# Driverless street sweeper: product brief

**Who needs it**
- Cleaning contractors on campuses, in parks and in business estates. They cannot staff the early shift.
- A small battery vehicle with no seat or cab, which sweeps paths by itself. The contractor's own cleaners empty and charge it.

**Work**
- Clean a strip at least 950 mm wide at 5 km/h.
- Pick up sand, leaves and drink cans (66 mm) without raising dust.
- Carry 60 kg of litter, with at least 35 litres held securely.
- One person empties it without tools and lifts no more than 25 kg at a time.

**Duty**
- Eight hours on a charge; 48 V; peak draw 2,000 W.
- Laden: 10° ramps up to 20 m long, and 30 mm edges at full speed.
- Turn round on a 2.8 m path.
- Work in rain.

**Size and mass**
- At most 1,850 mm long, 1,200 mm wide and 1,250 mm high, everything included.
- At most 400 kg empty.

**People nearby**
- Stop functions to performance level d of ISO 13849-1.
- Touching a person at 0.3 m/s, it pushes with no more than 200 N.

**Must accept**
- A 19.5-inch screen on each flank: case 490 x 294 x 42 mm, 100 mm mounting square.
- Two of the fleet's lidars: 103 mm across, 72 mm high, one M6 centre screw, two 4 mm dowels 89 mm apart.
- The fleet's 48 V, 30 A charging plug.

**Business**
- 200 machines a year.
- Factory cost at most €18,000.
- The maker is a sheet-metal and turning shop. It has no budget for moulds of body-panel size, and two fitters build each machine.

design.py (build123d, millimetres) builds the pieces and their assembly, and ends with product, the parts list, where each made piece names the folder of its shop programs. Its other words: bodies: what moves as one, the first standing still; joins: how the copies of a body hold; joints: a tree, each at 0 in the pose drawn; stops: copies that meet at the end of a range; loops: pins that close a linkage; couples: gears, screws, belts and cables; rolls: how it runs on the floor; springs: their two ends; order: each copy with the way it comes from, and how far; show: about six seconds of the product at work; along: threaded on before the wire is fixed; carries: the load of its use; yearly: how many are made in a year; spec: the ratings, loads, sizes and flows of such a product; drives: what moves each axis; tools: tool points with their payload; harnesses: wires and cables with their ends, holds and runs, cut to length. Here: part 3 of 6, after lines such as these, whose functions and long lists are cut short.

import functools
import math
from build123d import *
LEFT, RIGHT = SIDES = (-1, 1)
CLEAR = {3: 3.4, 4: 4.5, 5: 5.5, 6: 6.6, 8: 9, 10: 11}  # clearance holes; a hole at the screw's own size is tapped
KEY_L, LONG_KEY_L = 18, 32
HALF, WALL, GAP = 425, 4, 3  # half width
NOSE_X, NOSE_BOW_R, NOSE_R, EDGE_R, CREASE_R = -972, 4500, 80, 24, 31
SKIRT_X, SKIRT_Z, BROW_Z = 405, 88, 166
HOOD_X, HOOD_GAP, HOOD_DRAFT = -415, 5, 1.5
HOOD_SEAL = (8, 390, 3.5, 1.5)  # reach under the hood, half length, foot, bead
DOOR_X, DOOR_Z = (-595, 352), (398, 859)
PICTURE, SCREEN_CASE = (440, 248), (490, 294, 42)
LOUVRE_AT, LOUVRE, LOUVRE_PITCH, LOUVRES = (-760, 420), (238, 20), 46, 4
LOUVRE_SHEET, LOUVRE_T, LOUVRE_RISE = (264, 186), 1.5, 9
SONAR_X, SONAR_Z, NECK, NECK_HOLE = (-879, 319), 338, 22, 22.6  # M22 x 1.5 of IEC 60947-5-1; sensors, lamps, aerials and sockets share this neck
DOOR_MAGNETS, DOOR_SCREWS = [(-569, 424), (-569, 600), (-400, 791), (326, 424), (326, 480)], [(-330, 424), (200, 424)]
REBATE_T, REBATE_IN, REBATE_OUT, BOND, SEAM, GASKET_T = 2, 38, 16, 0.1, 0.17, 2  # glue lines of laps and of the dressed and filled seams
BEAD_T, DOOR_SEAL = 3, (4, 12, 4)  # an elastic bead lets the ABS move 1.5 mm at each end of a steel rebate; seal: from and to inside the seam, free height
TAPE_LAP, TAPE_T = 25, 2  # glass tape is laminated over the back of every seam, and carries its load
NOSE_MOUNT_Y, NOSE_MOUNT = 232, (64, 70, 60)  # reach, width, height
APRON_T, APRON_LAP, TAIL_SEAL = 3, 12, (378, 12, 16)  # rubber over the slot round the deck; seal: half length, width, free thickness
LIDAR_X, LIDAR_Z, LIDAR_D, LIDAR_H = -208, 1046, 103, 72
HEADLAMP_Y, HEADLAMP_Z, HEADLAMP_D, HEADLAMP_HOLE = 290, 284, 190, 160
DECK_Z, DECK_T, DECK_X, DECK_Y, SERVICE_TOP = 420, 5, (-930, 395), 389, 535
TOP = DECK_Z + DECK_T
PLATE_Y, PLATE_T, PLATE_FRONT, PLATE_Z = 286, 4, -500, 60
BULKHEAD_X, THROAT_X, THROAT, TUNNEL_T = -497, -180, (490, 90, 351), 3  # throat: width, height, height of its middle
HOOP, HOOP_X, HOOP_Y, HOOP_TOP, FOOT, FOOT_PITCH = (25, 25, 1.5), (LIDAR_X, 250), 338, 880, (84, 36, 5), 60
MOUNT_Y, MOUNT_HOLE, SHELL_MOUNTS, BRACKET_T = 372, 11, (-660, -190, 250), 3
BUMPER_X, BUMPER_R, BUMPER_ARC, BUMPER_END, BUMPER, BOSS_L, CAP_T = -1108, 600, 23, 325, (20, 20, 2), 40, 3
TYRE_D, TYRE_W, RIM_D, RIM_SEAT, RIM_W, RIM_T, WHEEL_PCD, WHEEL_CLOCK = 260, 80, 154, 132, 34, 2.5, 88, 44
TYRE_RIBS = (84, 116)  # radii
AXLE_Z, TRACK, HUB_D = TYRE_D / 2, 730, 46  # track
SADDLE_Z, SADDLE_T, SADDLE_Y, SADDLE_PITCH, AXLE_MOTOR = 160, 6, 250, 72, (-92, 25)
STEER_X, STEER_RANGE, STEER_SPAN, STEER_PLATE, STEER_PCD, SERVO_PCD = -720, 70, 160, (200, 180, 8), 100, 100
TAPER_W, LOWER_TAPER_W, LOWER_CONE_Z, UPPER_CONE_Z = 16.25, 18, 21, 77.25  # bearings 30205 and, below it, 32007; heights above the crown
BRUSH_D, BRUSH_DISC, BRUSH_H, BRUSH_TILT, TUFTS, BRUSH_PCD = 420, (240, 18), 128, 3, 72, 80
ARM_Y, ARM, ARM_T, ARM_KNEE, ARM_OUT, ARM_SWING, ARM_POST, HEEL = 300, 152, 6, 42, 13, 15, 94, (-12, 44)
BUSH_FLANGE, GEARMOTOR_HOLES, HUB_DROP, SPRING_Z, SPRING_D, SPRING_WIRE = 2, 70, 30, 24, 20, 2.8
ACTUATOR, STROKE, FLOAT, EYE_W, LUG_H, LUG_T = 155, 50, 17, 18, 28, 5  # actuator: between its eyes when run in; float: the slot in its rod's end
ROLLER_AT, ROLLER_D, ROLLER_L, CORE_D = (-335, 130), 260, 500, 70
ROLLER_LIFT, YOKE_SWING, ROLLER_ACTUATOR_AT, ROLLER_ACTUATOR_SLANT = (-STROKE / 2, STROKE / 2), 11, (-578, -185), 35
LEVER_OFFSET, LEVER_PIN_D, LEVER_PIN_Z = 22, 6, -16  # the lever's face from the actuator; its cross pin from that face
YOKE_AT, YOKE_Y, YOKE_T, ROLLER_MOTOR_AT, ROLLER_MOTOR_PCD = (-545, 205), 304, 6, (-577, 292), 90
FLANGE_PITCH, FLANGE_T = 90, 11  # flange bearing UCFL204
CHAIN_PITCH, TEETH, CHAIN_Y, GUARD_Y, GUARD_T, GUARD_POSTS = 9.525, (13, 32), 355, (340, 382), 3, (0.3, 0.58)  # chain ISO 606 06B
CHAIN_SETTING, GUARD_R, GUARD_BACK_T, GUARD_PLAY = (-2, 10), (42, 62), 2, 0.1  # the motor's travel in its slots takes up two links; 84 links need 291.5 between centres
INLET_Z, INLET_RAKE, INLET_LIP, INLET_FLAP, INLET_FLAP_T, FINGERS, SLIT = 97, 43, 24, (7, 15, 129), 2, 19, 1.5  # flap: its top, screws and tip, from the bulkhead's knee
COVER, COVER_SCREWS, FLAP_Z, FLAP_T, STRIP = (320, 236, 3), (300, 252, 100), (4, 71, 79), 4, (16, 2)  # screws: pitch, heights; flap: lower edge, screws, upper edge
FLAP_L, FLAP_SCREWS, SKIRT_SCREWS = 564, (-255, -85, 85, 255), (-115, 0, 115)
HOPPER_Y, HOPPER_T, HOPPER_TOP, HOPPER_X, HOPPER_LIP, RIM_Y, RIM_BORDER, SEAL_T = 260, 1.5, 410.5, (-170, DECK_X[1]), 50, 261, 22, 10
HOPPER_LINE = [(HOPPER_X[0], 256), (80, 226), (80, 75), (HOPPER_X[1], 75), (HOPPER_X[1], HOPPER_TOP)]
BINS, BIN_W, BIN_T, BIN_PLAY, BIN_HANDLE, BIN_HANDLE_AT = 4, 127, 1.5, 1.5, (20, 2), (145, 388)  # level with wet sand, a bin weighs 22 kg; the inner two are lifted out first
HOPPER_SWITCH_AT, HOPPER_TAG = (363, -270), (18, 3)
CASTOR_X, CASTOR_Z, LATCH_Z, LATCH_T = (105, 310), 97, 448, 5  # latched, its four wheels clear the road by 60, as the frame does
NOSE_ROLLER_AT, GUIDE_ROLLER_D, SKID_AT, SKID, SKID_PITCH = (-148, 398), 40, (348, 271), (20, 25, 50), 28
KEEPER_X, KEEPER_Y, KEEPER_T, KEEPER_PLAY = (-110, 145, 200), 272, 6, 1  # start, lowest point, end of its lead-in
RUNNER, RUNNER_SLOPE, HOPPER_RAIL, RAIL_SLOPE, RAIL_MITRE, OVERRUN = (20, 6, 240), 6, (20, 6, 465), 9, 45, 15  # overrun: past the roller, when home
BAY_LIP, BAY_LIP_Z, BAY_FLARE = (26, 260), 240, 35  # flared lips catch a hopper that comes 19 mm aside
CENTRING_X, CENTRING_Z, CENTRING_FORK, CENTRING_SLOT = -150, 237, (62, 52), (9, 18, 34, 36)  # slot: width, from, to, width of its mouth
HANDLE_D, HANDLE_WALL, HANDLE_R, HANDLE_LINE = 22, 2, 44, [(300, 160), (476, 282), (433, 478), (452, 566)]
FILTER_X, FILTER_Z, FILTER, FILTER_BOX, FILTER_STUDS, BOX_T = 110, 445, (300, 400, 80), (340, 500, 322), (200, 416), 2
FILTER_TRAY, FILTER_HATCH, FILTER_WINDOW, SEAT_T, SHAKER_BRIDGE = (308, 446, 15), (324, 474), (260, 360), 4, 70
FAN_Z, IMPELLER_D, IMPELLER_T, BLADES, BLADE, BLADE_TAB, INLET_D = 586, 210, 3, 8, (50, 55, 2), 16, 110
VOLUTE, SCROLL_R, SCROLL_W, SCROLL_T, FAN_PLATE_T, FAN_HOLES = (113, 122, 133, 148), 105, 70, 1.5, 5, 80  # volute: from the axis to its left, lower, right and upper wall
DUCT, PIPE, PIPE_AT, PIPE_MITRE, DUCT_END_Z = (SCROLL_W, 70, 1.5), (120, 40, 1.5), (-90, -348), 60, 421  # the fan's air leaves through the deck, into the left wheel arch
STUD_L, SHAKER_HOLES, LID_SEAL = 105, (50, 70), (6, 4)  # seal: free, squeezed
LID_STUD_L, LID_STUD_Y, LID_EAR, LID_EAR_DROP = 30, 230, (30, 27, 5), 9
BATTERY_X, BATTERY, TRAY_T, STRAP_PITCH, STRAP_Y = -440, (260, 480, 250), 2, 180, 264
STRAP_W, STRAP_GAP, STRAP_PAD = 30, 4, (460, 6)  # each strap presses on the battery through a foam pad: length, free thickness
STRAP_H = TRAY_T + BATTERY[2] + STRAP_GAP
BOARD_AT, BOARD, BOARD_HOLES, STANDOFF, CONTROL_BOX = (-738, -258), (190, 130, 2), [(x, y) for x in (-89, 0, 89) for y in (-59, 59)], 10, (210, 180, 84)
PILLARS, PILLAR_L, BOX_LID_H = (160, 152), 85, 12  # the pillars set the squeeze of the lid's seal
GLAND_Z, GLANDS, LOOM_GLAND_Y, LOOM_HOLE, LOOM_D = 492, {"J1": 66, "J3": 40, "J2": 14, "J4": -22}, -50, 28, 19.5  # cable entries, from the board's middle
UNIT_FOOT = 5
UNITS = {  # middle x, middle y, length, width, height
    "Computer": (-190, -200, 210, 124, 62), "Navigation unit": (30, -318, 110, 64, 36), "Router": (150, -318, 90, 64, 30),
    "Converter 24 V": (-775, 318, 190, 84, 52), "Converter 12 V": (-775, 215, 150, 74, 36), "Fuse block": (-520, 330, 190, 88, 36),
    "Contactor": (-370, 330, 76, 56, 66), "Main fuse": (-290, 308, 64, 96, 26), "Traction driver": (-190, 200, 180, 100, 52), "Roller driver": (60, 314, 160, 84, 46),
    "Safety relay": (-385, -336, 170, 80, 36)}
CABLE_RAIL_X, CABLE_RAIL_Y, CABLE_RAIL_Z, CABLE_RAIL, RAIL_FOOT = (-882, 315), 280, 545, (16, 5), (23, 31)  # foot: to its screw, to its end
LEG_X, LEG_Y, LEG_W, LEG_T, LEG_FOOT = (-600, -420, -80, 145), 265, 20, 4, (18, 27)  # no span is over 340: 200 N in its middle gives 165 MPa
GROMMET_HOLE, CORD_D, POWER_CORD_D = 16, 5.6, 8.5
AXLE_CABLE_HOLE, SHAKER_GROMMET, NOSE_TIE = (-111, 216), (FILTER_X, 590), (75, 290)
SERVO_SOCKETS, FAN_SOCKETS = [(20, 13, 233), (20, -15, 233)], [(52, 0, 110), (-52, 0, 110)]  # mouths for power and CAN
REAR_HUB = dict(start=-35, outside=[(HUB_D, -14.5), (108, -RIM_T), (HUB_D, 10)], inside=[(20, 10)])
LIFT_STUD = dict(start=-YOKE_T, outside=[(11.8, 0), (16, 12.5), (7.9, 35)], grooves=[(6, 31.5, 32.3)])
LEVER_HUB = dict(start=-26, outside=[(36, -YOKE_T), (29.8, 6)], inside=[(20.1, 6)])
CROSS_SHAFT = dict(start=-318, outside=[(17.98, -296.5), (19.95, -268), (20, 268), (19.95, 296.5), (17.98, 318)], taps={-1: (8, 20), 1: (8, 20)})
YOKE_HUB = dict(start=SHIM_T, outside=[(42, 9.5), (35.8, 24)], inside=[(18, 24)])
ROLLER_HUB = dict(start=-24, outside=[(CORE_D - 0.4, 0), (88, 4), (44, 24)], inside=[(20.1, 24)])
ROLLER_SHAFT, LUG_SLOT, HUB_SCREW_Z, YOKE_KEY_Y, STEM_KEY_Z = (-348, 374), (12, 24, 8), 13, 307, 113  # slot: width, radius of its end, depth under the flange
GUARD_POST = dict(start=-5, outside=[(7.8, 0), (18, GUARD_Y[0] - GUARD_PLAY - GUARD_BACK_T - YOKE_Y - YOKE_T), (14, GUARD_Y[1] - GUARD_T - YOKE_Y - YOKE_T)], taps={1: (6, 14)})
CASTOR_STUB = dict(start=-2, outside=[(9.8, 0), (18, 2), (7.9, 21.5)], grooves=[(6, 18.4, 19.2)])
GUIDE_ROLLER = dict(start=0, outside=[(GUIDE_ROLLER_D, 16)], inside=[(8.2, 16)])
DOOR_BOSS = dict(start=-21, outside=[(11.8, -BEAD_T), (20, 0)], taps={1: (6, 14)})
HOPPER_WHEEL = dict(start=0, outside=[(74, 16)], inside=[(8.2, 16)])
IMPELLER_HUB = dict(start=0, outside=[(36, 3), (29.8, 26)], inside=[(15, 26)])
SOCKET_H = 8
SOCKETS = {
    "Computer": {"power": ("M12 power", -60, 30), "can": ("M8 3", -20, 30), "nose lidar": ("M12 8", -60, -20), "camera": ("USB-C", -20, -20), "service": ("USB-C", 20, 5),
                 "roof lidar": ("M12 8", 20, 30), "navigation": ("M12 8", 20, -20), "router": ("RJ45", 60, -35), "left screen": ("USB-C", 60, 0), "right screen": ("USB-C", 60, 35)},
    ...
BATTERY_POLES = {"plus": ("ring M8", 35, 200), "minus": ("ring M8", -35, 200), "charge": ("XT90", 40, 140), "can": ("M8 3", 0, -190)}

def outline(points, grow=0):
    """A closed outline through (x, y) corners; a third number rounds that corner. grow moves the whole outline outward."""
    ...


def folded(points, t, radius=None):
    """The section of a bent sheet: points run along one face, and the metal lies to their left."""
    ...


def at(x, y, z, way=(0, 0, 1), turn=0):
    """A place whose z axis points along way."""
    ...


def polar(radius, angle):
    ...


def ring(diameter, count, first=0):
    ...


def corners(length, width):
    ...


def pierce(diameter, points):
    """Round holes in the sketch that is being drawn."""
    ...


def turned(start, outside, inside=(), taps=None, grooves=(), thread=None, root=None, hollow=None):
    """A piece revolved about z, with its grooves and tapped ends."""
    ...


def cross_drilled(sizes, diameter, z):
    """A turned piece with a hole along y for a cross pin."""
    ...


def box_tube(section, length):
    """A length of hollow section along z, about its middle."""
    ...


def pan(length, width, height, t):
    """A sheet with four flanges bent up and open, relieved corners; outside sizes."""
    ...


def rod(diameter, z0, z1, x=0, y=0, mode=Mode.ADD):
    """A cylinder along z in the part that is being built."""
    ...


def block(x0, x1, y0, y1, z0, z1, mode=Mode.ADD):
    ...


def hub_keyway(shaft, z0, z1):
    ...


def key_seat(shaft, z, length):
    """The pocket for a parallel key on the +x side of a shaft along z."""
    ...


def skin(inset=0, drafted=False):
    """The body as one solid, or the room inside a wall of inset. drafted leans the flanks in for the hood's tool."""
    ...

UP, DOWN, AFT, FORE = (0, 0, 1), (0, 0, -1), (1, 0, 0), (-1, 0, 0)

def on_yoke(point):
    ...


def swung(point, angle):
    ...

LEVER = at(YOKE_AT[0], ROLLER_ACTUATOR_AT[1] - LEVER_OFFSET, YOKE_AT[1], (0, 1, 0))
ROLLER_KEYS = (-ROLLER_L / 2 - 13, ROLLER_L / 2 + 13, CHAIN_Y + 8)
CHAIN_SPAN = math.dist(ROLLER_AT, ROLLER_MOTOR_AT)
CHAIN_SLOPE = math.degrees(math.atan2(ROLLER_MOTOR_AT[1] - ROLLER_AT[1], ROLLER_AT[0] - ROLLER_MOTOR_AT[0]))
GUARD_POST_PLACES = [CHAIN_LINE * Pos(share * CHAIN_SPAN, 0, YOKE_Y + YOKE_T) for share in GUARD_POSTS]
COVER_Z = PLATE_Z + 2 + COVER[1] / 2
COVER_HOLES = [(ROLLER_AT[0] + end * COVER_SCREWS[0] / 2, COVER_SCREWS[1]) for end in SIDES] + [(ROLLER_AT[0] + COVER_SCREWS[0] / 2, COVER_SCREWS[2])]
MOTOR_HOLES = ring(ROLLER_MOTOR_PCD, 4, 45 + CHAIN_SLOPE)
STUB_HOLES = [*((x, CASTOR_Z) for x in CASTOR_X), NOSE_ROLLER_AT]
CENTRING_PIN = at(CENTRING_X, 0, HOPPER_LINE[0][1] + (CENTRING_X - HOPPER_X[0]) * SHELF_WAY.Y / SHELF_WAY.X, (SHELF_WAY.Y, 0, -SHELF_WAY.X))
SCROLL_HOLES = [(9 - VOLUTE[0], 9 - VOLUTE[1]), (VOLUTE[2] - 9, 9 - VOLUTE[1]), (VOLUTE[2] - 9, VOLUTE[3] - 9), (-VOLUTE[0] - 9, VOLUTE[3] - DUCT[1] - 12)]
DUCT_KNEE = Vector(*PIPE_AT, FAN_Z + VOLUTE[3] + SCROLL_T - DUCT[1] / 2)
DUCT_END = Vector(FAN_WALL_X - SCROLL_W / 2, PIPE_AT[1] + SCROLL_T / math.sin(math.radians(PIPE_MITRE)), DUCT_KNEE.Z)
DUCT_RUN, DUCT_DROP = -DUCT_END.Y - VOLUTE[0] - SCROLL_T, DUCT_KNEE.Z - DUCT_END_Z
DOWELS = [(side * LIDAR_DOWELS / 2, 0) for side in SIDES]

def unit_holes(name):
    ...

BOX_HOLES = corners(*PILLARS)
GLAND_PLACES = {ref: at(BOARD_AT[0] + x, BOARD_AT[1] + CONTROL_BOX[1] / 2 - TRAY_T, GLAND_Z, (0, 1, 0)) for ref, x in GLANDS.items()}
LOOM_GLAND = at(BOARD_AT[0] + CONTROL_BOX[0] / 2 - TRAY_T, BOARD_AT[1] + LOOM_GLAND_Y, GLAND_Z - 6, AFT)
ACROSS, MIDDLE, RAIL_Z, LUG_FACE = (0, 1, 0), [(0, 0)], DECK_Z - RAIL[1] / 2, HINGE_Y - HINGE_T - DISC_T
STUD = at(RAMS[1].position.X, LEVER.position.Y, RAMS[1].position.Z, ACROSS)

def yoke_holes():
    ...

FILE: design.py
def make_drive_arm():
    (x, z), (mx, mz) = on_yoke(ROLLER_AT), on_yoke(ROLLER_MOTOR_AT)
    shape = outline([(-35, -25, 25), (x - 50, z - 34, 20), (x + 64, z - 26, 20), (x + 64, z + 35, 20), (60, 66, 60), (mx + 52, mz + 64, 40), (mx - 68, mz + 64, 40), (mx - 68, mz - 47, 40)])
    with BuildPart() as arm:
        with BuildSketch():
            add(shape)
            yoke_holes()
            with Locations(Vector(mx, mz) - Vector(polar(sum(CHAIN_SETTING) / 2, -CHAIN_SLOPE))):
                for width, points in ((60.4, MIDDLE), (CLEAR[6], [(u, -v) for u, v in MOTOR_HOLES])):
                    with Locations(points):
                        SlotCenterToCenter(CHAIN_SETTING[1] - CHAIN_SETTING[0], width, rotation=-CHAIN_SLOPE, mode=Mode.SUBTRACT)
            pierce(8.1, [on_yoke((post.position.X, post.position.Z)) for post in GUARD_POST_PLACES])
        extrude(amount=YOKE_T)
    return arm.part


def make_idler_arm():
    x, z = on_yoke(ROLLER_AT)
    shape = outline([(-32, -25, 22), (x - 50, z - 34, 20), (x + 64, z - 26, 20), (x + 64, z + 32, 15), (-32, 38, 25)])
    with BuildPart() as arm:
        with BuildSketch():
            add(shape)
            yoke_holes()
        extrude(amount=YOKE_T)
    return arm.part


def make_lift_lever():
    """Pinned on the cross shaft ahead of the tunnel, so that the lift stays whole while the roller is changed."""
    reach = (STUD.position - LEVER.position).length
    shape = outline([(-24, -26, 22), (reach + 16, -15, 14), (reach + 16, 15, 14), (-24, 26, 22)])
    with BuildPart() as lever:
        with BuildSketch():
            add(shape)
            pierce(30, MIDDLE)
            pierce(12, [(reach, 0)])
        extrude(amount=-YOKE_T)
    return lever.part


def make_lever_hub():
    return cross_drilled(LEVER_HUB, LEVER_PIN_D, LEVER_PIN_Z)


def make_yoke_hub():
    with BuildPart() as hub:
        add(turned(**YOKE_HUB))
        hub_keyway(18, -1, 25)
    return hub.part


def make_lift_stud():
    return turned(**LIFT_STUD)


def make_cross_shaft():
    with BuildPart() as shaft:
        add(turned(**CROSS_SHAFT))
        for side in SIDES:
            key_seat(18, side * YOKE_KEY_Y, KEY_L)
        with Locations(at(0, 0, LEVER.position.Y + LEVER_PIN_Z, ACROSS)):
            Hole(LEVER_PIN_D / 2, 20)
    return shaft.part


def make_roller_shaft():
    with BuildPart() as shaft:
        rod(20, *ROLLER_SHAFT)
        for z in ROLLER_KEYS:
            key_seat(20, z, KEY_L)
    return shaft.part


def make_roller_hub():
    """A plug for the roller's core, with two slots that take its drive lugs."""
    with BuildPart() as hub:
        add(turned(**ROLLER_HUB))
        hub_keyway(20, -25, 25)
        with BuildSketch(Plane.XY.offset(-LUG_SLOT[2])):
            with Locations([(0, side * (LUG_SLOT[1] + 15)) for side in SIDES]):
                SlotOverall(30, LUG_SLOT[0], rotation=90)
        extrude(amount=-30, mode=Mode.SUBTRACT)
        with Locations(at(18, 0, HUB_SCREW_Z, AFT)):
            Hole(3, 8)
    return hub.part


def make_guard_post():
    return turned(**GUARD_POST)


def guard_body(inset=0, below=0):
    depth = GUARD_Y[1] - GUARD_Y[0]
    rim = lambda z: Pos(0, 0, z) * belt_loop(*(radius - inset - 0.07 * z for radius in GUARD_R))
    with BuildPart() as body:
        loft([rim(-below), rim(depth - inset)], ruled=True)
        fillet(body.edges().group_by(Axis.Z)[-1], 10 - inset)
    return body.part


def belt_loop(small, large):
    """The area within a chain round the motor's and the roller's circle."""
    lean = math.degrees(math.acos((small - large) / CHAIN_SPAN))
    (ax, ay), (bx, by) = polar(small, lean), polar(large, lean)
    with BuildSketch() as loop:
        with BuildLine():
            ThreePointArc((ax, ay), (-small, 0), (ax, -ay))
            ThreePointArc((CHAIN_SPAN + bx, -by), (CHAIN_SPAN + large, 0), (CHAIN_SPAN + bx, by))
            for side in SIDES:
                Line((ax, side * ay), (CHAIN_SPAN + bx, side * by))
        make_face()
    return loop.sketch


def make_chain_guard():
    with BuildPart() as guard:
        add(guard_body())
        add(guard_body(GUARD_T, 1), mode=Mode.SUBTRACT)
        with Locations([(share * CHAIN_SPAN, 0) for share in GUARD_POSTS]):
            Hole(CLEAR[6] / 2, 50)
    return guard.part


def make_guard_back():
    """The guard's rim holds it against the shoulders of the posts."""
    shape = belt_loop(*GUARD_R)
    with BuildPart() as back:
        with BuildSketch():
            add(shape)
            with Locations((-sum(CHAIN_SETTING) / 2, 0)):
                SlotCenterToCenter(CHAIN_SETTING[1] - CHAIN_SETTING[0], 24, mode=Mode.SUBTRACT)
            pierce(38, [(CHAIN_SPAN, 0)])
            pierce(14.4, [(share * CHAIN_SPAN, 0) for share in GUARD_POSTS])
        extrude(amount=GUARD_BACK_T)
    return back.part


def make_roller_cover():
    with BuildPart() as cover:
        with BuildSketch():
            with Locations((ROLLER_AT[0], COVER_Z)):
                RectangleRounded(*COVER[:2], 10)
            SlotArc(Edge.make_three_point_arc(*(Vector(YOKE_AT) + swung(on_yoke(ROLLER_AT), k * YOKE_SWING) for k in (-1, 0, 1))), 26, mode=Mode.SUBTRACT)
            pierce(CLEAR[5], COVER_HOLES)
            pierce(CLEAR[5], [(ROLLER_AT[0] + x, FLAP_Z[1]) for x in SKIRT_SCREWS])
        extrude(amount=COVER[2] / 2, both=True)
    return cover.part


def flap(length, screws, low, high, t):
    with BuildPart() as strip:
        with BuildSketch():
            with Locations((0, (low + high) / 2)):
                RectangleRounded(length, high - low, 3)
            pierce(CLEAR[5], [(x, 0) for x in screws])
        extrude(amount=t)
    return strip.part


def make_cross_flap():
    return flap(FLAP_L, FLAP_SCREWS, FLAP_Z[0] - FLAP_Z[1], FLAP_Z[2] - FLAP_Z[1], FLAP_T)


def make_inlet_flap():
    """Litter from ahead lifts its fingers; what the roller flings forward presses them onto the road."""
    top, screws, tip = INLET_FLAP
    blank = flap(FLAP_L, FLAP_SCREWS, screws - tip, screws - top, INLET_FLAP_T)
    with BuildPart() as curtain:
        add(blank)
        with BuildSketch():
            with Locations([(FLAP_L * (k / FINGERS - 0.5), screws - tip) for k in range(1, FINGERS)]):
                SlotCenterToCenter(2 * (tip - INLET_LIP - 6), SLIT, rotation=90)
        extrude(amount=INLET_FLAP_T, mode=Mode.SUBTRACT)
    return curtain.part


def make_cross_strip():
    return flap(FLAP_L, FLAP_SCREWS, -STRIP[0] / 2, STRIP[0] / 2, STRIP[1])


def make_side_skirt():
    return flap(COVER[0], SKIRT_SCREWS, FLAP_Z[0] - FLAP_Z[1], FLAP_Z[2] - FLAP_Z[1], FLAP_T)


def make_side_strip():
    return flap(COVER[0], SKIRT_SCREWS, -STRIP[0] / 2, STRIP[0] / 2, STRIP[1])


# ---------------------------------------------------------------- hopper, filter and fan
def make_hopper_floor():
    with BuildPart() as floor:
        extrude(Plane.XZ * folded([(HOPPER_X[0], HOPPER_LINE[0][1] + HOPPER_LIP), *HOPPER_LINE], HOPPER_T, 3), HOPPER_Y - BOX_T, both=True)
        with Locations(CENTRING_PIN):
            Hole(10.1 / 2, 5)
    return floor.part


def make_hopper_side():
    shape = outline([*HOPPER_LINE, (HOPPER_X[0], HOPPER_TOP)])
    with BuildPart() as side:
        with BuildSketch():
            add(shape)
            pierce(10.1, STUB_HOLES)
        extrude(amount=BOX_T / 2, both=True)
    return side.part


def window_frame(length, width, border, t):
    with BuildPart() as frame:
        with BuildSketch():
            RectangleRounded(length, width, 4)
            RectangleRounded(length - 2 * border, width - 2 * border, 10, mode=Mode.SUBTRACT)
        extrude(amount=t)
    return frame.part


def horseshoe(front, back, half, border):
    """A band along the hopper's sides and back."""
    side = [(back, half, 4), (front, half), (front, half - border), (back - border, half - border, 4)]
    return outline([*side, *[(x, -y, *radius) for x, y, *radius in side[::-1]]])


def make_hopper_rim():
    """Open toward the nose, so that the bins lift straight out; its ear carries the safety switch's tag."""
    with BuildPart() as rim:
        with BuildSketch():
            add(horseshoe(*HOPPER_X, RIM_Y, RIM_BORDER))
            with Locations((HOPPER_SWITCH_AT[0], HOPPER_SWITCH_AT[1] + 5)):
                RectangleRounded(30, 30, 6)
        extrude(amount=BOX_T)
    return rim.part


def bin_line():
    """The outside of a bin from its lip to the top of its back. It stands on the hopper's floor."""
    (x0, z0), (x1, z1), (_, floor), (x2, _), (_, top) = HOPPER_LINE
    off, back = HOPPER_T + BIN_PLAY, x2 - RIM_BORDER - BIN_PLAY
    return [(x0 + off, z0 + HOPPER_LIP), (x0 + off, z0 + off), (x1 + off, z1 + off), (x1 + off, floor + HOPPER_T), (back, floor + HOPPER_T), (back, top - BIN_PLAY)]


def make_bin_floor():
    with BuildPart() as floor:
        extrude(Plane.XZ * folded(bin_line(), BIN_T, 3), BIN_W / 2 - BIN_T, both=True)
    return floor.part


def make_bin_side():
    lip, *bends, top = bin_line()
    with BuildPart() as side:
        extrude(outline([*((x, z, 4) for x, z in bends), (*top, 2), (lip[0], top[1], 20)]), BIN_T / 2, both=True)
    return side.part


def make_bin_handle():
    diameter, wall = BIN_HANDLE
    return make_ring(diameter - 2 * wall, diameter, BIN_W - 2 * BIN_T)


def make_hopper_keeper():
    """It holds the nose roller down until the hopper's rear wheels have landed, so that the rim stays under the deck's seal."""
    start, low, end = KEEPER_X
    edge = lambda x: NOSE_ROLLER_AT[1] + GUIDE_ROLLER_D / 2 + KEEPER_PLAY - (x - NOSE_ROLLER_AT[0]) * math.tan(math.radians(RUNNER_SLOPE))
    with BuildPart() as keeper:
        extrude(outline([(start, DECK_Z), (start, edge(start)), (low, edge(low), 30), (end, edge(start)), (end, DECK_Z)]), KEEPER_T / 2, both=True)
    return keeper.part

def make_hopper_rail():
    """Its nose is mitred, as a lead-in."""
    width, t, length = HOPPER_RAIL
    lead = width / 2 * math.tan(math.radians(RAIL_MITRE))
    with BuildPart() as rail:
        extrude(Plane.XZ * outline([(-width / 2, -length / 2 - lead), (width / 2, lead - length / 2), (width / 2, length / 2), (-width / 2, length / 2)]), t / 2, both=True)
    return rail.part


def make_bay_lip():
    with BuildPart() as lip:
        block(0, BAY_LIP[0], -BAY_LIP[1] / 2, BAY_LIP[1] / 2, 0, PLATE_T)
    return lip.part


def make_centring_fork():
    """The hopper runs with 6 mm a side; over the last 35 mm this V takes a pin under its nose and centres it on its seals."""
    (length, width), (slot, start, end, mouth) = CENTRING_FORK, CENTRING_SLOT
    half = [(0, width / 2), (length, width / 2, 3), (length, mouth / 2, 3), (end, slot / 2, 10), (start, slot / 2, 4)]
    shape = outline([*half, *[(x, -y, *radius) for x, y, *radius in half[::-1]]])
    with BuildPart() as fork:
        extrude(shape, PLATE_T)
    return fork.part


def make_bay_skid():
    with BuildPart() as skid:
        Box(*SKID)
        with Locations([at(0, 0, end * SKID_PITCH / 2, AFT) for end in SIDES]):
            Hole(3, SKID[0])
    return skid.part


def make_guide_roller():
    return turned(**GUIDE_ROLLER)


def make_throat_seal():
    return window_frame(THROAT[0] + 44, THROAT[1] + 44, 22, SEAL_T)


def handle_corners():
    y = HOPPER_Y + HANDLE_D / 2
    return [(x, -y, z) for x, z in HANDLE_LINE] + [(x, y, z) for x, z in HANDLE_LINE[::-1]]


def make_hopper_handle():
    points = [Vector(p) for p in handle_corners()]
    with BuildPart() as handle:
        with BuildLine():
            here = points[0]
            for before, corner, after in zip(points, points[1:], points[2:]):
                a, b = (corner - before).normalized(), (after - corner).normalized()
                cut = HANDLE_R * math.tan(math.radians(a.get_angle(b)) / 2)
                Line(here, corner - a * cut)
                here = TangentArc(corner - a * cut, corner + b * cut, tangent=a) @ 1
            Line(here, points[-1])
        with BuildSketch(Plane(points[0], z_dir=points[1] - points[0])):
            Circle(HANDLE_D / 2)
            Circle(HANDLE_D / 2 - HANDLE_WALL, mode=Mode.SUBTRACT)
        sweep()
    return handle.part


def make_handle_cap():
    with BuildPart() as cap:
        rod(HANDLE_D - 1, 0, CAP_T)
        fillet(cap.edges().group_by(Axis.Z)[-1], 1.5)
        rod(HANDLE_D - 2 * HANDLE_WALL + 0.06, -10, 0)
    return cap.part


def make_castor_stub():
    return turned(**CASTOR_STUB)


def make_hopper_wheel():
    return turned(**HOPPER_WHEEL)


def make_hopper_latch():
    """A turn button that hangs over the hopper's back, with a finger tab."""
    with BuildPart() as latch:
        extrude(Plane.YZ * folded([(-66, 32), (-66, 0), (16, 0)], LATCH_T), 15, both=True)
        Hole(8.3 / 2, 6)
    return latch.part


def make_filter_box():
    length, width, height = FILTER_BOX
    with BuildPart() as box:
        extrude(folded([(-length / 2, -width / 2), (length / 2, -width / 2), (length / 2, width / 2), (-length / 2, width / 2)], BOX_T), height)
        with Locations(at(0, -width / 2, SHAKER_GROMMET[1] - TOP, (0, 1, 0))):
            Hole(GROMMET_HOLE / 2, 5)
    return box.part


def make_fan_wall():
    with BuildPart() as wall:
        with BuildSketch():
            with Locations((0, TOP + FILTER_BOX[2] / 2 - FAN_Z)):
                Rectangle(*FILTER_BOX[1:])
            pierce(INLET_D, [(0, 0)])
            pierce(5, SCROLL_HOLES)
        extrude(amount=FAN_PLATE_T)
    return wall.part


def make_filter_seat():
    """Welded across the box; the filter's gasket shuts on its underside. Its springy bridge lies across the pleats and carries the shaker."""
    opening = (FILTER_WINDOW[0] - SHAKER_BRIDGE) / 2
    with BuildPart() as seat:
        with BuildSketch():
            with Locations((-BOX_T / 2, 0)):
                RectangleRounded(FILTER_BOX[0] - BOX_T, FILTER_BOX[1] - 2 * BOX_T, BOX_T + 0.5)
            with GridLocations(opening + SHAKER_BRIDGE, 0, 2, 1):
                RectangleRounded(opening, FILTER_WINDOW[1], 15, mode=Mode.SUBTRACT)
            pierce(6, corners(*FILTER_STUDS))
            pierce(5, corners(*SHAKER_HOLES))
        extrude(amount=SEAT_T)
    return seat.part


def make_lid_ear():
    width, reach, t = LID_EAR
    wall = FILTER_BOX[1] / 2 - BOX_T - LID_STUD_Y
    with BuildPart() as ear:
        block(-width / 2, width / 2, wall - reach, wall, 0, t)
        Hole(3, t)
    return ear.part


def make_filter_lid():
    with BuildPart() as lid:
        add(pan(FILTER_BOX[0] + 26, FILTER_BOX[1] + 22, 15, BOX_T))
        with Locations([(0, side * LID_STUD_Y) for side in SIDES]):
            Hole(CLEAR[6] / 2, 5)
    return lid.part


def make_lid_seal():
    return window_frame(FILTER_BOX[0] + 16, FILTER_BOX[1] + 12, 18, LID_SEAL[0])


def make_filter_clamp():
    """The tray in which the filter is drawn up against its seat."""
    with BuildPart() as tray:
        add(pan(*FILTER_TRAY, BOX_T))
        with BuildSketch():
            RectangleRounded(*FILTER_WINDOW, 15)
            with Locations(corners(*FILTER_STUDS)):
                Circle(CLEAR[6] / 2)
        extrude(amount=BOX_T, mode=Mode.SUBTRACT)
    return tray.part


def make_scroll_band():
    """A volute of three rolled quarters, which widens round the impeller from the tongue to the duct."""
    left, low, right, high = VOLUTE
    with BuildPart() as band:
        extrude(folded([(-left - SCROLL_T, high), (right, high), (right, -low), (-left, -low), (-left, high + 2 * SCROLL_T - DUCT[1])], SCROLL_T, SCROLL_R), SCROLL_W)
    return band.part


def make_scroll_plate():
    left, low, right, high = VOLUTE
    with BuildPart() as plate:
        with BuildSketch():
            add(outline([(-left - 18, -low - 8, 20), (right + 8, -low - 8, 20), (right + 8, high + 8, 20), (-left - 18, high + 8, 6)]))
            pierce(CLEAR[5], SCROLL_HOLES)
            pierce(40.3, MIDDLE)
            pierce(5, corners(FAN_HOLES, FAN_HOLES))
        extrude(amount=-FAN_PLATE_T)
    return plate.part


def duct(section, length, mitre):
    """A length of hollow section along z, mitred at the origin."""
    tube = box_tube(section, 2 * length)
    with BuildPart() as piece:
        add(tube)
        split(bisect_by=Plane(Rot(mitre, 0, 0)))
    return piece.part


def make_exhaust_duct():
    return duct(DUCT, DUCT_RUN, 90 - PIPE_MITRE)


def make_exhaust_pipe():
    return duct(PIPE, DUCT_DROP, PIPE_MITRE)


def make_elbow_plate():
    """It joins the square duct to the flat pipe, which passes between frame rail and screen."""
    slant = 1 / math.cos(math.radians(PIPE_MITRE))
    with BuildPart() as plate:
        with BuildSketch():
            RectangleRounded(PIPE[0] + 4, PIPE[1] * slant + 2, 2)
            with Locations((DUCT_END.X - DUCT_KNEE.X, 0)):
                RectangleRounded(DUCT[0] - 2 * DUCT[2], (PIPE[1] - 2 * PIPE[2]) * slant, 2, mode=Mode.SUBTRACT)
        extrude(amount=SCROLL_T)
    return plate.part


def impeller_side(bore, t):
    with BuildPart() as disc:
        with BuildSketch():
            Circle(IMPELLER_D / 2)
            pierce(bore, MIDDLE)
            with PolarLocations((IMPELLER_D - BLADE[0]) / 2, BLADES):
                Rectangle(BLADE_TAB + 0.2, BLADE[2] + 0.2, mode=Mode.SUBTRACT)
        extrude(amount=t)
    return disc.part


def make_impeller_disc():
    return impeller_side(30, IMPELLER_T)


def make_impeller_ring():
    """It closes the wheel, and holds the blades' free edges so that they don't dish the disc."""
    return impeller_side(INLET_D, BLADE[2])


def make_impeller_blade():
    with BuildPart() as blade:
        with BuildSketch():
            Rectangle(*BLADE[:2], align=(Align.CENTER, Align.MIN))
            Rectangle(BLADE_TAB, 2 * IMPELLER_T)
            with Locations((0, BLADE[1])):
                Rectangle(BLADE_TAB, 2 * BLADE[2])
        extrude(amount=BLADE[2] / 2, both=True)
    return blade.part


def make_impeller_hub():
    with BuildPart() as hub:
        add(turned(**IMPELLER_HUB))
        hub_keyway(15, -1, 30)
    return hub.part


# ---------------------------------------------------------------- what carries the electrics
# Hood and doors shut on seals, and aprons close the slot round the deck; the louvres air the bay, and the board has a closed box of its own.
def inside_nose(y):
    return NOSE_X + NOSE_BOW_R - math.sqrt((NOSE_BOW_R - WALL) ** 2 - y ** 2)


def make_side_apron():
    """Stuck on the deck's edge; its outer edge bears on nose, louvre and door rebate. It is notched round brackets and bosses."""
    inner, outer, rebate = DECK_Y - APRON_LAP, HALF - WALL - LOUVRE_T, HALF - WALL - BEAD_T - REBATE_T + 0.3
    start, lap, back = NOSE_MOUNT_Y + NOSE_MOUNT[1] / 2 + 0.5, DECK_X[0] + APRON_LAP, SKIRT_X - WALL - TAPE_T
    corner, bend = EDGE_R - WALL - TAPE_T, DECK_X[1] - 2 * DECK_T
    shape = outline([(inside_nose(start), start), (lap, start), (lap, inner, 5), (bend, inner), (bend, DECK_Y), (back, DECK_Y), (back, outer, corner), (inside_nose(outer) + TAPE_T, outer, corner)])
    notches = [(LOUVRE_AT[0], LOUVRE[0], rebate), (sum(DOOR_X) / 2, DOOR_X[1] - DOOR_X[0] + 2 * REBATE_OUT, rebate), *((x, 12, HALF - WALL + DOOR_BOSS["start"]) for x, _ in DOOR_SCREWS)]
    with BuildPart() as apron:
        with BuildSketch():
            add(shape)
            for x, length, y in notches:
                with Locations((x, y)):
                    Rectangle(length, 30, align=(Align.CENTER, Align.MIN), mode=Mode.SUBTRACT)
            with Locations([(x, MOUNT_Y) for x in SHELL_MOUNTS]):
                Rectangle(61, 47, mode=Mode.SUBTRACT)
        extrude(amount=APRON_T / 2, both=True)
    return apron.part


def make_nose_apron():
    with BuildPart() as apron:
        with BuildSketch():
            with Locations((DECK_X[0] + APRON_LAP, 0)):
                Rectangle(60, 2 * NOSE_MOUNT_Y - NOSE_MOUNT[1] - 5, align=(Align.MAX, Align.CENTER))
            with Locations((NOSE_X + NOSE_BOW_R, 0)):
                Circle(NOSE_BOW_R - WALL + 0.3, mode=Mode.INTERSECT)
        extrude(amount=APRON_T)
    return apron.part


def make_battery_tray():
    return pan(BATTERY[0] + 8, BATTERY[1] + 8, 25, TRAY_T)


def make_strap_pad():
    length, t = STRAP_PAD
    with BuildPart() as pad:
        block(-STRAP_W / 2, STRAP_W / 2, -length / 2, length / 2, -t, 0)
    return pad.part


def make_battery_strap():
    half = BATTERY[1] / 2 + 5
    with BuildPart() as strap:
        extrude(Plane.YZ * folded([(-STRAP_Y - 10, 0), (-half, 0), (-half, STRAP_H), (half, STRAP_H), (half, 0), (STRAP_Y + 10, 0)], TRAY_T), STRAP_W / 2, both=True)
        with Locations([(0, side * STRAP_Y) for side in SIDES]):
            Hole(CLEAR[5] / 2, 5)
    return strap.part


def make_cable_rail():
    (front, rear), high = CABLE_RAIL_X, CABLE_RAIL_Z - TOP - CABLE_RAIL[1]
    with BuildPart() as rail:
        extrude(Plane.XZ * folded([(front - RAIL_FOOT[1], 0), (front, 0), (front, high), (rear, high), (rear, 0), (rear + RAIL_FOOT[1], 0)], CABLE_RAIL[1]), CABLE_RAIL[0] / 2, both=True)
        with Locations((front - RAIL_FOOT[0], 0), (rear + RAIL_FOOT[0], 0)):
            Hole(CLEAR[5] / 2, 6)
    return rail.part


def make_ladder_leg():
    """The rail lies on one of its two shoulders."""
    (width, t), high = CABLE_RAIL, CABLE_RAIL_Z - TOP
    with BuildPart() as leg:
        extrude(Plane.XZ * folded([(-LEG_T / 2, high), (-LEG_T / 2, 0), (LEG_FOOT[1], 0)], LEG_T), LEG_W / 2, both=True)
        with Locations([(0, side * (CABLE_RAIL_Y - LEG_Y), high) for side in SIDES]):
            Box(2 * LEG_T, width, 2 * t, mode=Mode.SUBTRACT)
        with Locations((LEG_FOOT[0], 0)):
            Hole(CLEAR[5] / 2, 6)
    return leg.part


def make_cable_rung():
    with BuildPart() as bar:
        Box(*CABLE_RAIL, 2 * CABLE_RAIL_Y - CABLE_RAIL[0])
    return bar.part


def make_control_box():
    """Its walls meet at the corners, which are TIG welded shut with their reliefs; the beads are left out"""
    length, width, height = CONTROL_BOX
    t, to_own = TRAY_T, Pos(*BOARD_AT, TOP).inverse()
    with BuildPart() as box:
        add(pan(*CONTROL_BOX, t))
        with BuildSketch(Plane.XY.offset(3 * t)):
            with GridLocations(length - t, 0, 2, 1):
                Rectangle(t, width - 2 * t - 0.6)
            with GridLocations(0, width - t, 1, 2):
                Rectangle(length - 2 * t - 0.6, t)
        extrude(amount=height - 3 * t)
        with Locations(BOX_HOLES):
            Hole(CLEAR[5] / 2, 5)
        with Locations(BOARD_HOLES):
            Hole(4.2 / 2, 5)
        with Locations([to_own * place for place in GLAND_PLACES.values()]):
            Hole(GROMMET_HOLE / 2, 5)
        with Locations(to_own * LOOM_GLAND):
            Hole(LOOM_HOLE / 2, 5)
    return box.part


def make_control_lid():
    with BuildPart() as lid:
        add(pan(CONTROL_BOX[0] + 16, CONTROL_BOX[1] + 16, BOX_LID_H, TRAY_T))
        with Locations(BOX_HOLES):
            Hole(CLEAR[5] / 2, 5)
    return lid.part


def make_control_seal():
    return window_frame(CONTROL_BOX[0] + 6, CONTROL_BOX[1] + 6, 9, 4)


def make_box_pillar():
    with BuildPart() as pillar:
        with BuildSketch():
            RegularPolygon(ACROSS_FLATS[5] / 2, 6, major_radius=False)
        extrude(amount=PILLAR_L)
        rod(5, -6, 0)
        rod(5, PILLAR_L - 10, PILLAR_L, mode=Mode.SUBTRACT)
    return pillar.part


def make_controller_board():
    with BuildPart() as board:
        with BuildSketch():
            Rectangle(*BOARD[:2])
            pierce(3.2, BOARD_HOLES)
        extrude(amount=BOARD[2])
    return board.part


# ---------------------------------------------------------------- bought units (insides not drawn)
def make_tyre():
    """Solid, with a ribbed tread, and a fitting line and a kerb rib on each wall; its beads lie in the rim's flanges."""
    r, half = TYRE_D / 2, TYRE_W / 2
    rib = lambda x, top: [(x - 2.5, half - 3), (x - 1.5, top), (x + 1.5, top), (x + 2.5, half - 3)]
    side = [(RIM_SEAT / 2 - 0.1, RIM_W - RIM_T - 5), (RIM_SEAT / 2 + 4, RIM_W - RIM_T - 0.6), (RIM_D / 2 + 1, RIM_W - RIM_T),
            *rib(TYRE_RIBS[0], half - 1.5), (sum(TYRE_RIBS) / 2, half, 40), *rib(TYRE_RIBS[1], half), (r, half - 4, 11)]
    section = outline([(RIM_SEAT / 2 - 2, 0), *side, *[(x, -z, *radius) for x, z, *radius in side[::-1]]])
    with BuildPart() as tyre:
        with BuildSketch(Plane.XZ):
            add(section)
            with Locations([(r, k * 14) for k in (-1, 0, 1)]):
                Rectangle(8, 3, mode=Mode.SUBTRACT)
        revolve()
    return tyre.part


def finned(diameter, z0, z1, x=0, y=0):
    """A motor's ribbed case in the part that is being built."""
    with BuildSketch(Plane.XY.offset(z0)) as ribs:
        with Locations((x, y)):
            Circle(diameter / 2 - 7)
            with PolarLocations(diameter / 2 - 5, 20):
                Rectangle(10, 3)
    extrude(ribs.sketch, z1 - z0)


def make_transaxle():
    """z runs along the axle to the right, y down."""
    x, y, end = AXLE_MOTOR[0], -AXLE_MOTOR[1], TRACK / 2 + REAR_HUB["start"] - 6
    case = outline([(72, -72, 70), (72, 72, 70), (-40, 72, 60), (x - 58, y + 50, 50), (x - 58, y - 60, 55)])
    with BuildPart() as axle:
        extrude(Pos(0, 0, -50) * case, 90)
        fillet(axle.edges().filter_by(Plane.XY), 10)
        rod(48, -end, end)
        rod(70, -95, 60)
        finned(110, 40, 170, x, y)
        rod(108, 170, 182, x, y)
        rod(84, 182, 218, x, y)  # spring-applied brake
        block(x + 28, x + 36, y - 66, y - 20, 197, 203)  # its hand release, reached through the hopper's bay
        block(x - 24, x + 24, y - 68, y - 40, 140, 182)  # terminal box
        for side in SIDES:
            block(-48, 48, AXLE_Z - SADDLE_Z, AXLE_Z - SADDLE_Z + 12, side * SADDLE_Y - 18, side * SADDLE_Y + 18)
            rod(25.1, side * 60, side * end, mode=Mode.SUBTRACT)
        with Locations([at(u, AXLE_Z - SADDLE_Z, v, (0, 1, 0)) for u, v in corners(SADDLE_PITCH, 2 * SADDLE_Y)]):
            Hole(CLEAR[10] / 2, 13)
    return axle.part


def make_half_shaft():
    with BuildPart() as shaft:
        rod(25, 60 - TRACK / 2, REAR_HUB["start"])
        rod(19.98, REAR_HUB["start"], 9)
        rod(16, 9, 34)
        key_seat(20, -14, LONG_KEY_L)
    return shaft.part


def make_steering_servo():
    with BuildPart() as servo:
        with BuildSketch():
            RectangleRounded(88, 88, 8)
            pierce(CLEAR[6], ring(SERVO_PCD, 4, 45))
        extrude(amount=10)
        rod(70, -3, 0)
        rod(80, 10, 95)
        with BuildSketch(Plane.XY.offset(95)):
            RectangleRounded(60, 60, 7)
        extrude(amount=90)
        block(-30, 44, -28, 28, 185, 225)  # encoder and driver
        for diameter, (x, y, z) in zip((18, 12), SERVO_SOCKETS):
            rod(diameter, z - SOCKET_H, z, x, y)
        rod(34.1, -3, 48, mode=Mode.SUBTRACT)
        rod(44.1, 37.95, 48.05, mode=Mode.SUBTRACT)
    return servo.part


def make_servo_output():
    with BuildPart() as sleeve:
        rod(34, 0, 48)
        rod(44, 38, 48)
        rod(18, 0, 34, mode=Mode.SUBTRACT)
        hub_keyway(18, 0, 34)
    return sleeve.part


def spun(section):
    with BuildPart() as piece:
        revolve(Plane.XZ * outline(section))
    return piece.part


def make_wheel_bearing_inner():
    return spun([(8.5, 0), (11.4, 0), (11.4, 3), (13, 3), (13, 7), (11.4, 7), (11.4, 10), (8.5, 10)])


def make_wheel_bearing_outer():
    return spun([(17.5, 0), (11.45, 0), (11.45, 2.95), (13.05, 2.95), (13.05, 7.05), (11.45, 7.05), (11.45, 10), (17.5, 10)])


def make_bearing_cone():
    return spun([(12.5, 0), (18.5, 0), (18.5, 1.5), (23.95, 3.25), (20.95, 15), (12.5, 15)])


def make_bearing_cup():
    return spun([(24, 3.25), (26, 3.25), (26, TAPER_W), (20.7, TAPER_W)])


def make_lower_cone():
    return spun([(17.5, 0, 1.2), (24, 0), (24, 2), (28.95, 4), (25.3, 17.5), (17.5, 17.5)])


def make_lower_cup():
    return spun([(29, 4), (31, 4), (31, LOWER_TAPER_W, 1), (25.2, LOWER_TAPER_W)])


def make_brush_gearmotor():
    with BuildPart() as motor:
        with BuildSketch():
            RectangleRounded(GEARMOTOR_HOLES + 16, GEARMOTOR_HOLES + 16, 8)
            pierce(CLEAR[6], corners(GEARMOTOR_HOLES, GEARMOTOR_HOLES))
        extrude(amount=10)
        rod(40, -4, 0)
        rod(80, 10, 58)
        rod(74, 58, 150)
        rod(76, 150, 164)
        rod(20.1, -4, 40, mode=Mode.SUBTRACT)
    return motor.part


def keyed_stub(shoulder, end, inner):
    """A 15 mm output shaft that points to -z, with its key seat and an M6 centre hole."""
    with BuildPart() as shaft:
        rod(20, shoulder, inner)
        rod(14.98, end, shoulder)
        key_seat(15, (shoulder + end) / 2, KEY_L)
        rod(6, end, end + 17, mode=Mode.SUBTRACT)
    return shaft.part


def make_brush_shaft():
    return keyed_stub(0, -HUB_DROP - 2, BUSH_FLANGE + ARM_T + 40)


def make_side_brush():
    disc, t = BRUSH_DISC
    root, tip = Vector(disc / 2 - 13, 0, 4 - t), Vector(BRUSH_D / 2 - 7, 0, -BRUSH_H)
    with BuildPart() as tuft:
        for spot, radius in ((root, 4.2), (tip, 8.4)):
            with BuildSketch(Plane(spot)):
                RegularPolygon(radius, 6)
        loft(ruled=True)
    with BuildPart() as brush:
        rod(disc, -t, 0)
        fillet(brush.edges().group_by(Axis.Z)[-1], 8)
        with PolarLocations(0, TUFTS):
            add(tuft.part)
        Hole(20, t)
        with Locations(ring(BRUSH_PCD, 3)):
            Hole(CLEAR[8] / 2, t)
    return brush.part


def eye(towards, slot=0):
    """An actuator's eye, drawn out away from its neck into a slot."""
    for diameter, mode in ((20, Mode.ADD), (8, Mode.SUBTRACT)):
        with BuildSketch(Plane.XZ) as shape:
            with Locations((0, -towards * slot / 2)):
                SlotCenterToCenter(slot, diameter, rotation=90) if slot else Circle(diameter / 2)
        extrude(shape.sketch, EYE_W / 2, both=True, mode=mode)
    block(-7, 7, -7, 7, *sorted((6 * towards, 15 * towards)))


def make_actuator():
    with BuildPart() as case:
        with BuildSketch(Plane.XY.offset(-15)):
            with Locations((19, 0)):
                SlotOverall(78, 40)
        extrude(amount=-32)
        eye(-1)
        rod(32, -ACTUATOR + 22, -47)
        rod(36, -122, -47, x=38)
        rod(24.1, -ACTUATOR + 90 - STROKE, -ACTUATOR + 100, mode=Mode.SUBTRACT)
        rod(20.1, -ACTUATOR, -ACTUATOR + 90, mode=Mode.SUBTRACT)
    return case.part


def make_actuator_rod():
    with BuildPart() as ram:
        rod(20, 15, 90)
        rod(24, 90, 100)
        eye(1, FLOAT)
    return ram.part


def make_roller_brush():
    """A plastic core with two drive lugs in each end and eight rows of tufts."""
    with BuildPart() as row:
        with BuildSketch():
            Polygon((CORE_D / 2 + 4, -3), (ROLLER_D / 2 - 0.5, -8), (ROLLER_D / 2 - 0.5, 8), (CORE_D / 2 + 4, 3), align=None)
        extrude(amount=ROLLER_L / 2 - 2, both=True)
        with Locations([(ROLLER_D / 2, 0, k * ROLLER_L / 14) for k in range(-6, 7)]):
            Box(ROLLER_D - CORE_D - 26, 20, 5, mode=Mode.SUBTRACT)
    with BuildPart() as roller:
        rod(CORE_D + 16, -ROLLER_L / 2, ROLLER_L / 2)
        rod(CORE_D, -ROLLER_L / 2, ROLLER_L / 2, mode=Mode.SUBTRACT)
        with PolarLocations(0, 8):
            add(row.part)
        with Locations([(0, y, z) for y, z in corners(CORE_D - 2, ROLLER_L - 40)]):
            Box(LUG_SLOT[0] - 0.6, 10, 20)
    return roller.part


def make_flange_bearing():
    flange = outline([(-56.5, -8, 7), (0, -33, 30), (56.5, -8, 7), (56.5, 8, 7), (0, 33, 30), (-56.5, 8, 7)])
    with BuildPart() as housing:
        extrude(flange, FLANGE_T)
        rod(58, 0, 25.5)
        rod(32.1, 0, 26, mode=Mode.SUBTRACT)
        rod(38.1, 8.95, 19.05, mode=Mode.SUBTRACT)
        with Locations([(end * FLANGE_PITCH / 2, 0) for end in SIDES]):
            Hole(6, 12)
    return housing.part


def make_bearing_insert():
    with BuildPart() as insert:
        rod(32, 2, 35)
        rod(38, 9, 19)
        rod(20, 0, 36, mode=Mode.SUBTRACT)
        with Locations(at(13, 0, 30.5, AFT)):
            Hole(3, 5)
    return insert.part


def make_roller_motor():
    with BuildPart() as motor:
        rod(108, -16, 0)
        rod(60, 0, 3)
        finned(110, -148, -16)
        rod(104, -165, -148)
        rod(18.1, -60, 3, mode=Mode.SUBTRACT)
        with Locations(MOTOR_HOLES):
            Hole(3, 13)
    return motor.part


def make_roller_motor_shaft():
    with BuildPart() as shaft:
        rod(18, -60, ROLLER_SHAFT[1] - YOKE_Y)
        key_seat(18, ROLLER_KEYS[2] - YOKE_Y, KEY_L)
    return shaft.part


def pitch_radius(teeth):
    return CHAIN_PITCH / 2 / math.sin(math.pi / teeth)


def sprocket(teeth, bore, hub):
    radius = pitch_radius(teeth)
    with BuildPart() as wheel:
        with BuildSketch():
            Circle(radius + 2.2)
            pierce(6.4, ring(2 * radius, teeth))
        extrude(amount=2.6, both=True)
        rod(hub, 0, 19)
        rod(bore, -3, 19, mode=Mode.SUBTRACT)
        hub_keyway(bore, -3, 19)
        with Locations(at(-hub / 2, 0, 13, AFT)):
            Hole(3, hub / 2)
    return wheel.part


def make_motor_sprocket():
    return sprocket(TEETH[0], 18, 30)


def make_roller_sprocket():
    return sprocket(TEETH[1], 20, 44)


def make_chain():
    small, large = (pitch_radius(teeth) for teeth in TEETH)
    with BuildPart() as chain:
        extrude(belt_loop(small + 4.2, large + 4.2), 5.5, both=True)
        extrude(belt_loop(small - 4, large - 4), 5.5, both=True, mode=Mode.SUBTRACT)
        extrude(belt_loop(small + 2.25, large + 2.25), 2.85, both=True, mode=Mode.SUBTRACT)
    return chain.part


def make_panel_filter():
    length, width, height = FILTER
    with BuildPart() as panel:
        with BuildSketch():
            RectangleRounded(length, width, 10)
        extrude(amount=height)
        with BuildSketch(Plane.YZ):  # pleats
            with Locations([(k * 12, height) for k in range(-14, 15)]):
                Polygon((-5, 0), (0, 6 - height), (5, 0), align=None)
            with Locations([(k * 12 + 6, 0) for k in range(-14, 14)]):
                Polygon((-5, 0), (5, 0), (0, height - 6), align=None)
        extrude(amount=length / 2 - 20, both=True, mode=Mode.SUBTRACT)
    return panel.part


def make_shaker():
    with BuildPart() as shaker:
        with BuildSketch():
            RectangleRounded(SHAKER_HOLES[0] + 16, SHAKER_HOLES[1] + 16, 5)
            pierce(CLEAR[5], corners(*SHAKER_HOLES))
        extrude(amount=UNIT_FOOT)
        with Locations(at(0, 0, 29, AFT)):
            Cylinder(26, 70)
            Cylinder(22, 116)
    return shaker.part


def make_fan_motor():
    with BuildPart() as motor:
        with BuildSketch():
            RectangleRounded(FAN_HOLES + 16, FAN_HOLES + 16, 8)
            pierce(CLEAR[5], corners(FAN_HOLES, FAN_HOLES))
        extrude(amount=UNIT_FOOT)
        rod(40, -2, 0)
        rod(88, 0, 95)
        rod(92, 95, 125)  # driver
        with Locations(at(0, 0, FAN_SOCKETS[0][2], AFT)):
            Cylinder(9, math.dist(*FAN_SOCKETS))
        rod(20.1, -2, 60, mode=Mode.SUBTRACT)
    return motor.part


def make_fan_shaft():
    return keyed_stub(-9, -34, 60)


def socket_boss(kind, x, y, z):
    if kind.startswith(("ring", "M8", "M12", "SMA")):
        rod(9 if kind == "SMA" else 12 if kind.startswith("M8") else 18, z, z + SOCKET_H, x, y)
    else:
        block(x - 11, x + 11, y - 8, y + 8, z, z + SOCKET_H)


def make_battery():
    length, width, height = BATTERY
    with BuildPart() as pack:
        block(-length / 2, length / 2, -width / 2, width / 2, 0, height)
        chamfer(pack.edges(), 4)
        for kind, x, y in BATTERY_POLES.values():
            socket_boss(kind, x, y, height)
    return pack.part


def make_unit(name):
    """A boxed electrical unit on its mounting foot, with its sockets on top."""
    _, _, length, width, height = UNITS[name]
    with BuildPart() as unit:
        with BuildSketch():
            RectangleRounded(length, width, 3)
            pierce(CLEAR[5], unit_holes(name))
        extrude(amount=UNIT_FOOT)
        block(13 - length / 2, length / 2 - 13, -width / 2, width / 2, 0, height)
        if name.startswith(("Computer", "Converter")) or name.endswith("driver"):  # cooling ribs
            with Locations([(0, side * width / 2, z) for side in SIDES for z in range(12, height - 4, 8)]):
                Box(length, 10, 4, mode=Mode.SUBTRACT)
        if name == "Router":  # aerial
            rod(10, height, height + 110, x=20)
        for kind, x, y in SOCKETS[name].values():
            socket_boss(kind, x, y, height)
    return unit.part


def make_lidar():
    with BuildPart() as lidar:
        rod(LIDAR_D, 0, 16)
        rod(LIDAR_D - 3, 16, LIDAR_H - 19)
        Hole(3, 11)
        with Locations(DOWELS):
            Hole(2.05, 7)
    return lidar.part


def make_lidar_cap():
    return spun([(0, LIDAR_H - 19), (LIDAR_D / 2, LIDAR_H - 19), (LIDAR_D / 2, LIDAR_H, 4), (0, LIDAR_H)])


def make_screen():
    length, height, depth = SCREEN_CASE
    with BuildPart() as screen:
        block(-length / 2, length / 2, -height / 2, height / 2, -20, -0.7 * GASKET_T)
        block(-170, 170, -110, 110, -depth, -20)
        with Locations([(x, y, -depth) for x, y in corners(100, 100)]):
            Hole(2, 8)
    return screen.part


def fitting(head, depth=24):
    """A panel fitting: its head's outline (radius, z), on an M22 neck."""
    return spun([(0, -depth), (NECK / 2, -depth), (NECK / 2, 0), *head])


def make_sonar():
    return fitting([(16, 0), (15, 3.5, 2), (8, 3.5), (7.5, 2), (0, 2)], 30)


def make_sounder():
    return fitting([(15, 0), (15, 8, 2), (4, 8), (4, 5), (0, 5)], 30)


def make_hopper_switch():
    return fitting([(13.5, 0), (13.5, 2, 0.5), (0, 2)], 30)


def make_camera():
    return fitting([(18, 0), (16, 4, 2), (7, 4), (6, 2.5), (0, 3)], 30)


def make_antenna():
    return fitting([(70, 0), (72, 6, 2), (46, 15, 30), (26, 25, 40), (0, 26)])


def lamp(radius, lens):
    """Its shoulder seats on the panel, and so sets the squeeze of the gasket round it."""
    back = 0.8 * GASKET_T
    return fitting([(14.5, 0), (14.5, back), (radius, back), *lens])


def make_amber_lamp():
    return lamp(32, [(31, 7), (26, 14, 6), (0, 15)])


def make_tail_lamp():
    return lamp(34, [(33, 10, 5), (0, 12)])


def make_stop_button():
    return fitting([(15, 0), (15, 4), (10, 6), (10, 16), (17, 19), (17, 28, 5), (0, 30)], 45)


def make_charge_socket():
    return fitting([(26, 0), (26, 4), (22, 4), (22, 18, 3), (0, 18)], 30)


def make_data_port():
    return fitting([(15, 0), (15, 12, 2), (0, 12)], 30)


def make_isolator():
    with BuildPart() as switch:
        add(fitting([(28, 0), (28, 6), (20, 8), (20, 14), (0, 14)], 40))
        block(-4, 4, -22, 22, 14, 28)
    return switch.part


def make_headlamp():
    r = HEADLAMP_D / 2
    return spun([(0, -22), (HEADLAMP_HOLE / 2 - 1, -22, 3), (HEADLAMP_HOLE / 2 - 1, 0), (r, 0), (r - 2, 9, 4), (r - 14, 9), (r - 16, 6), (r / 2, 10, 200), (0, 11)])


def make_hood_seal():
    """Stuck under the roof's front edge; the hood shuts on its bead and squeezes it by three tenths."""
    reach, half, t, bead = HOOD_SEAL
    strip = lambda x0, x1: Pos((x0 + x1) / 2, 0, HOOP_TOP) * Box(x1 - x0, 2 * half, 200)
    foot, under_hood = strip(HOOD_X - reach, HOOD_X + 2 * reach), strip(HOOD_X - reach, HOOD_X - HOOD_GAP / 2)
    parts = [skin(WALL) & foot, skin(WALL - bead) & under_hood]
    with BuildPart() as seal:
        add(parts)
        add(skin(WALL + t), mode=Mode.SUBTRACT)
    return seal.part
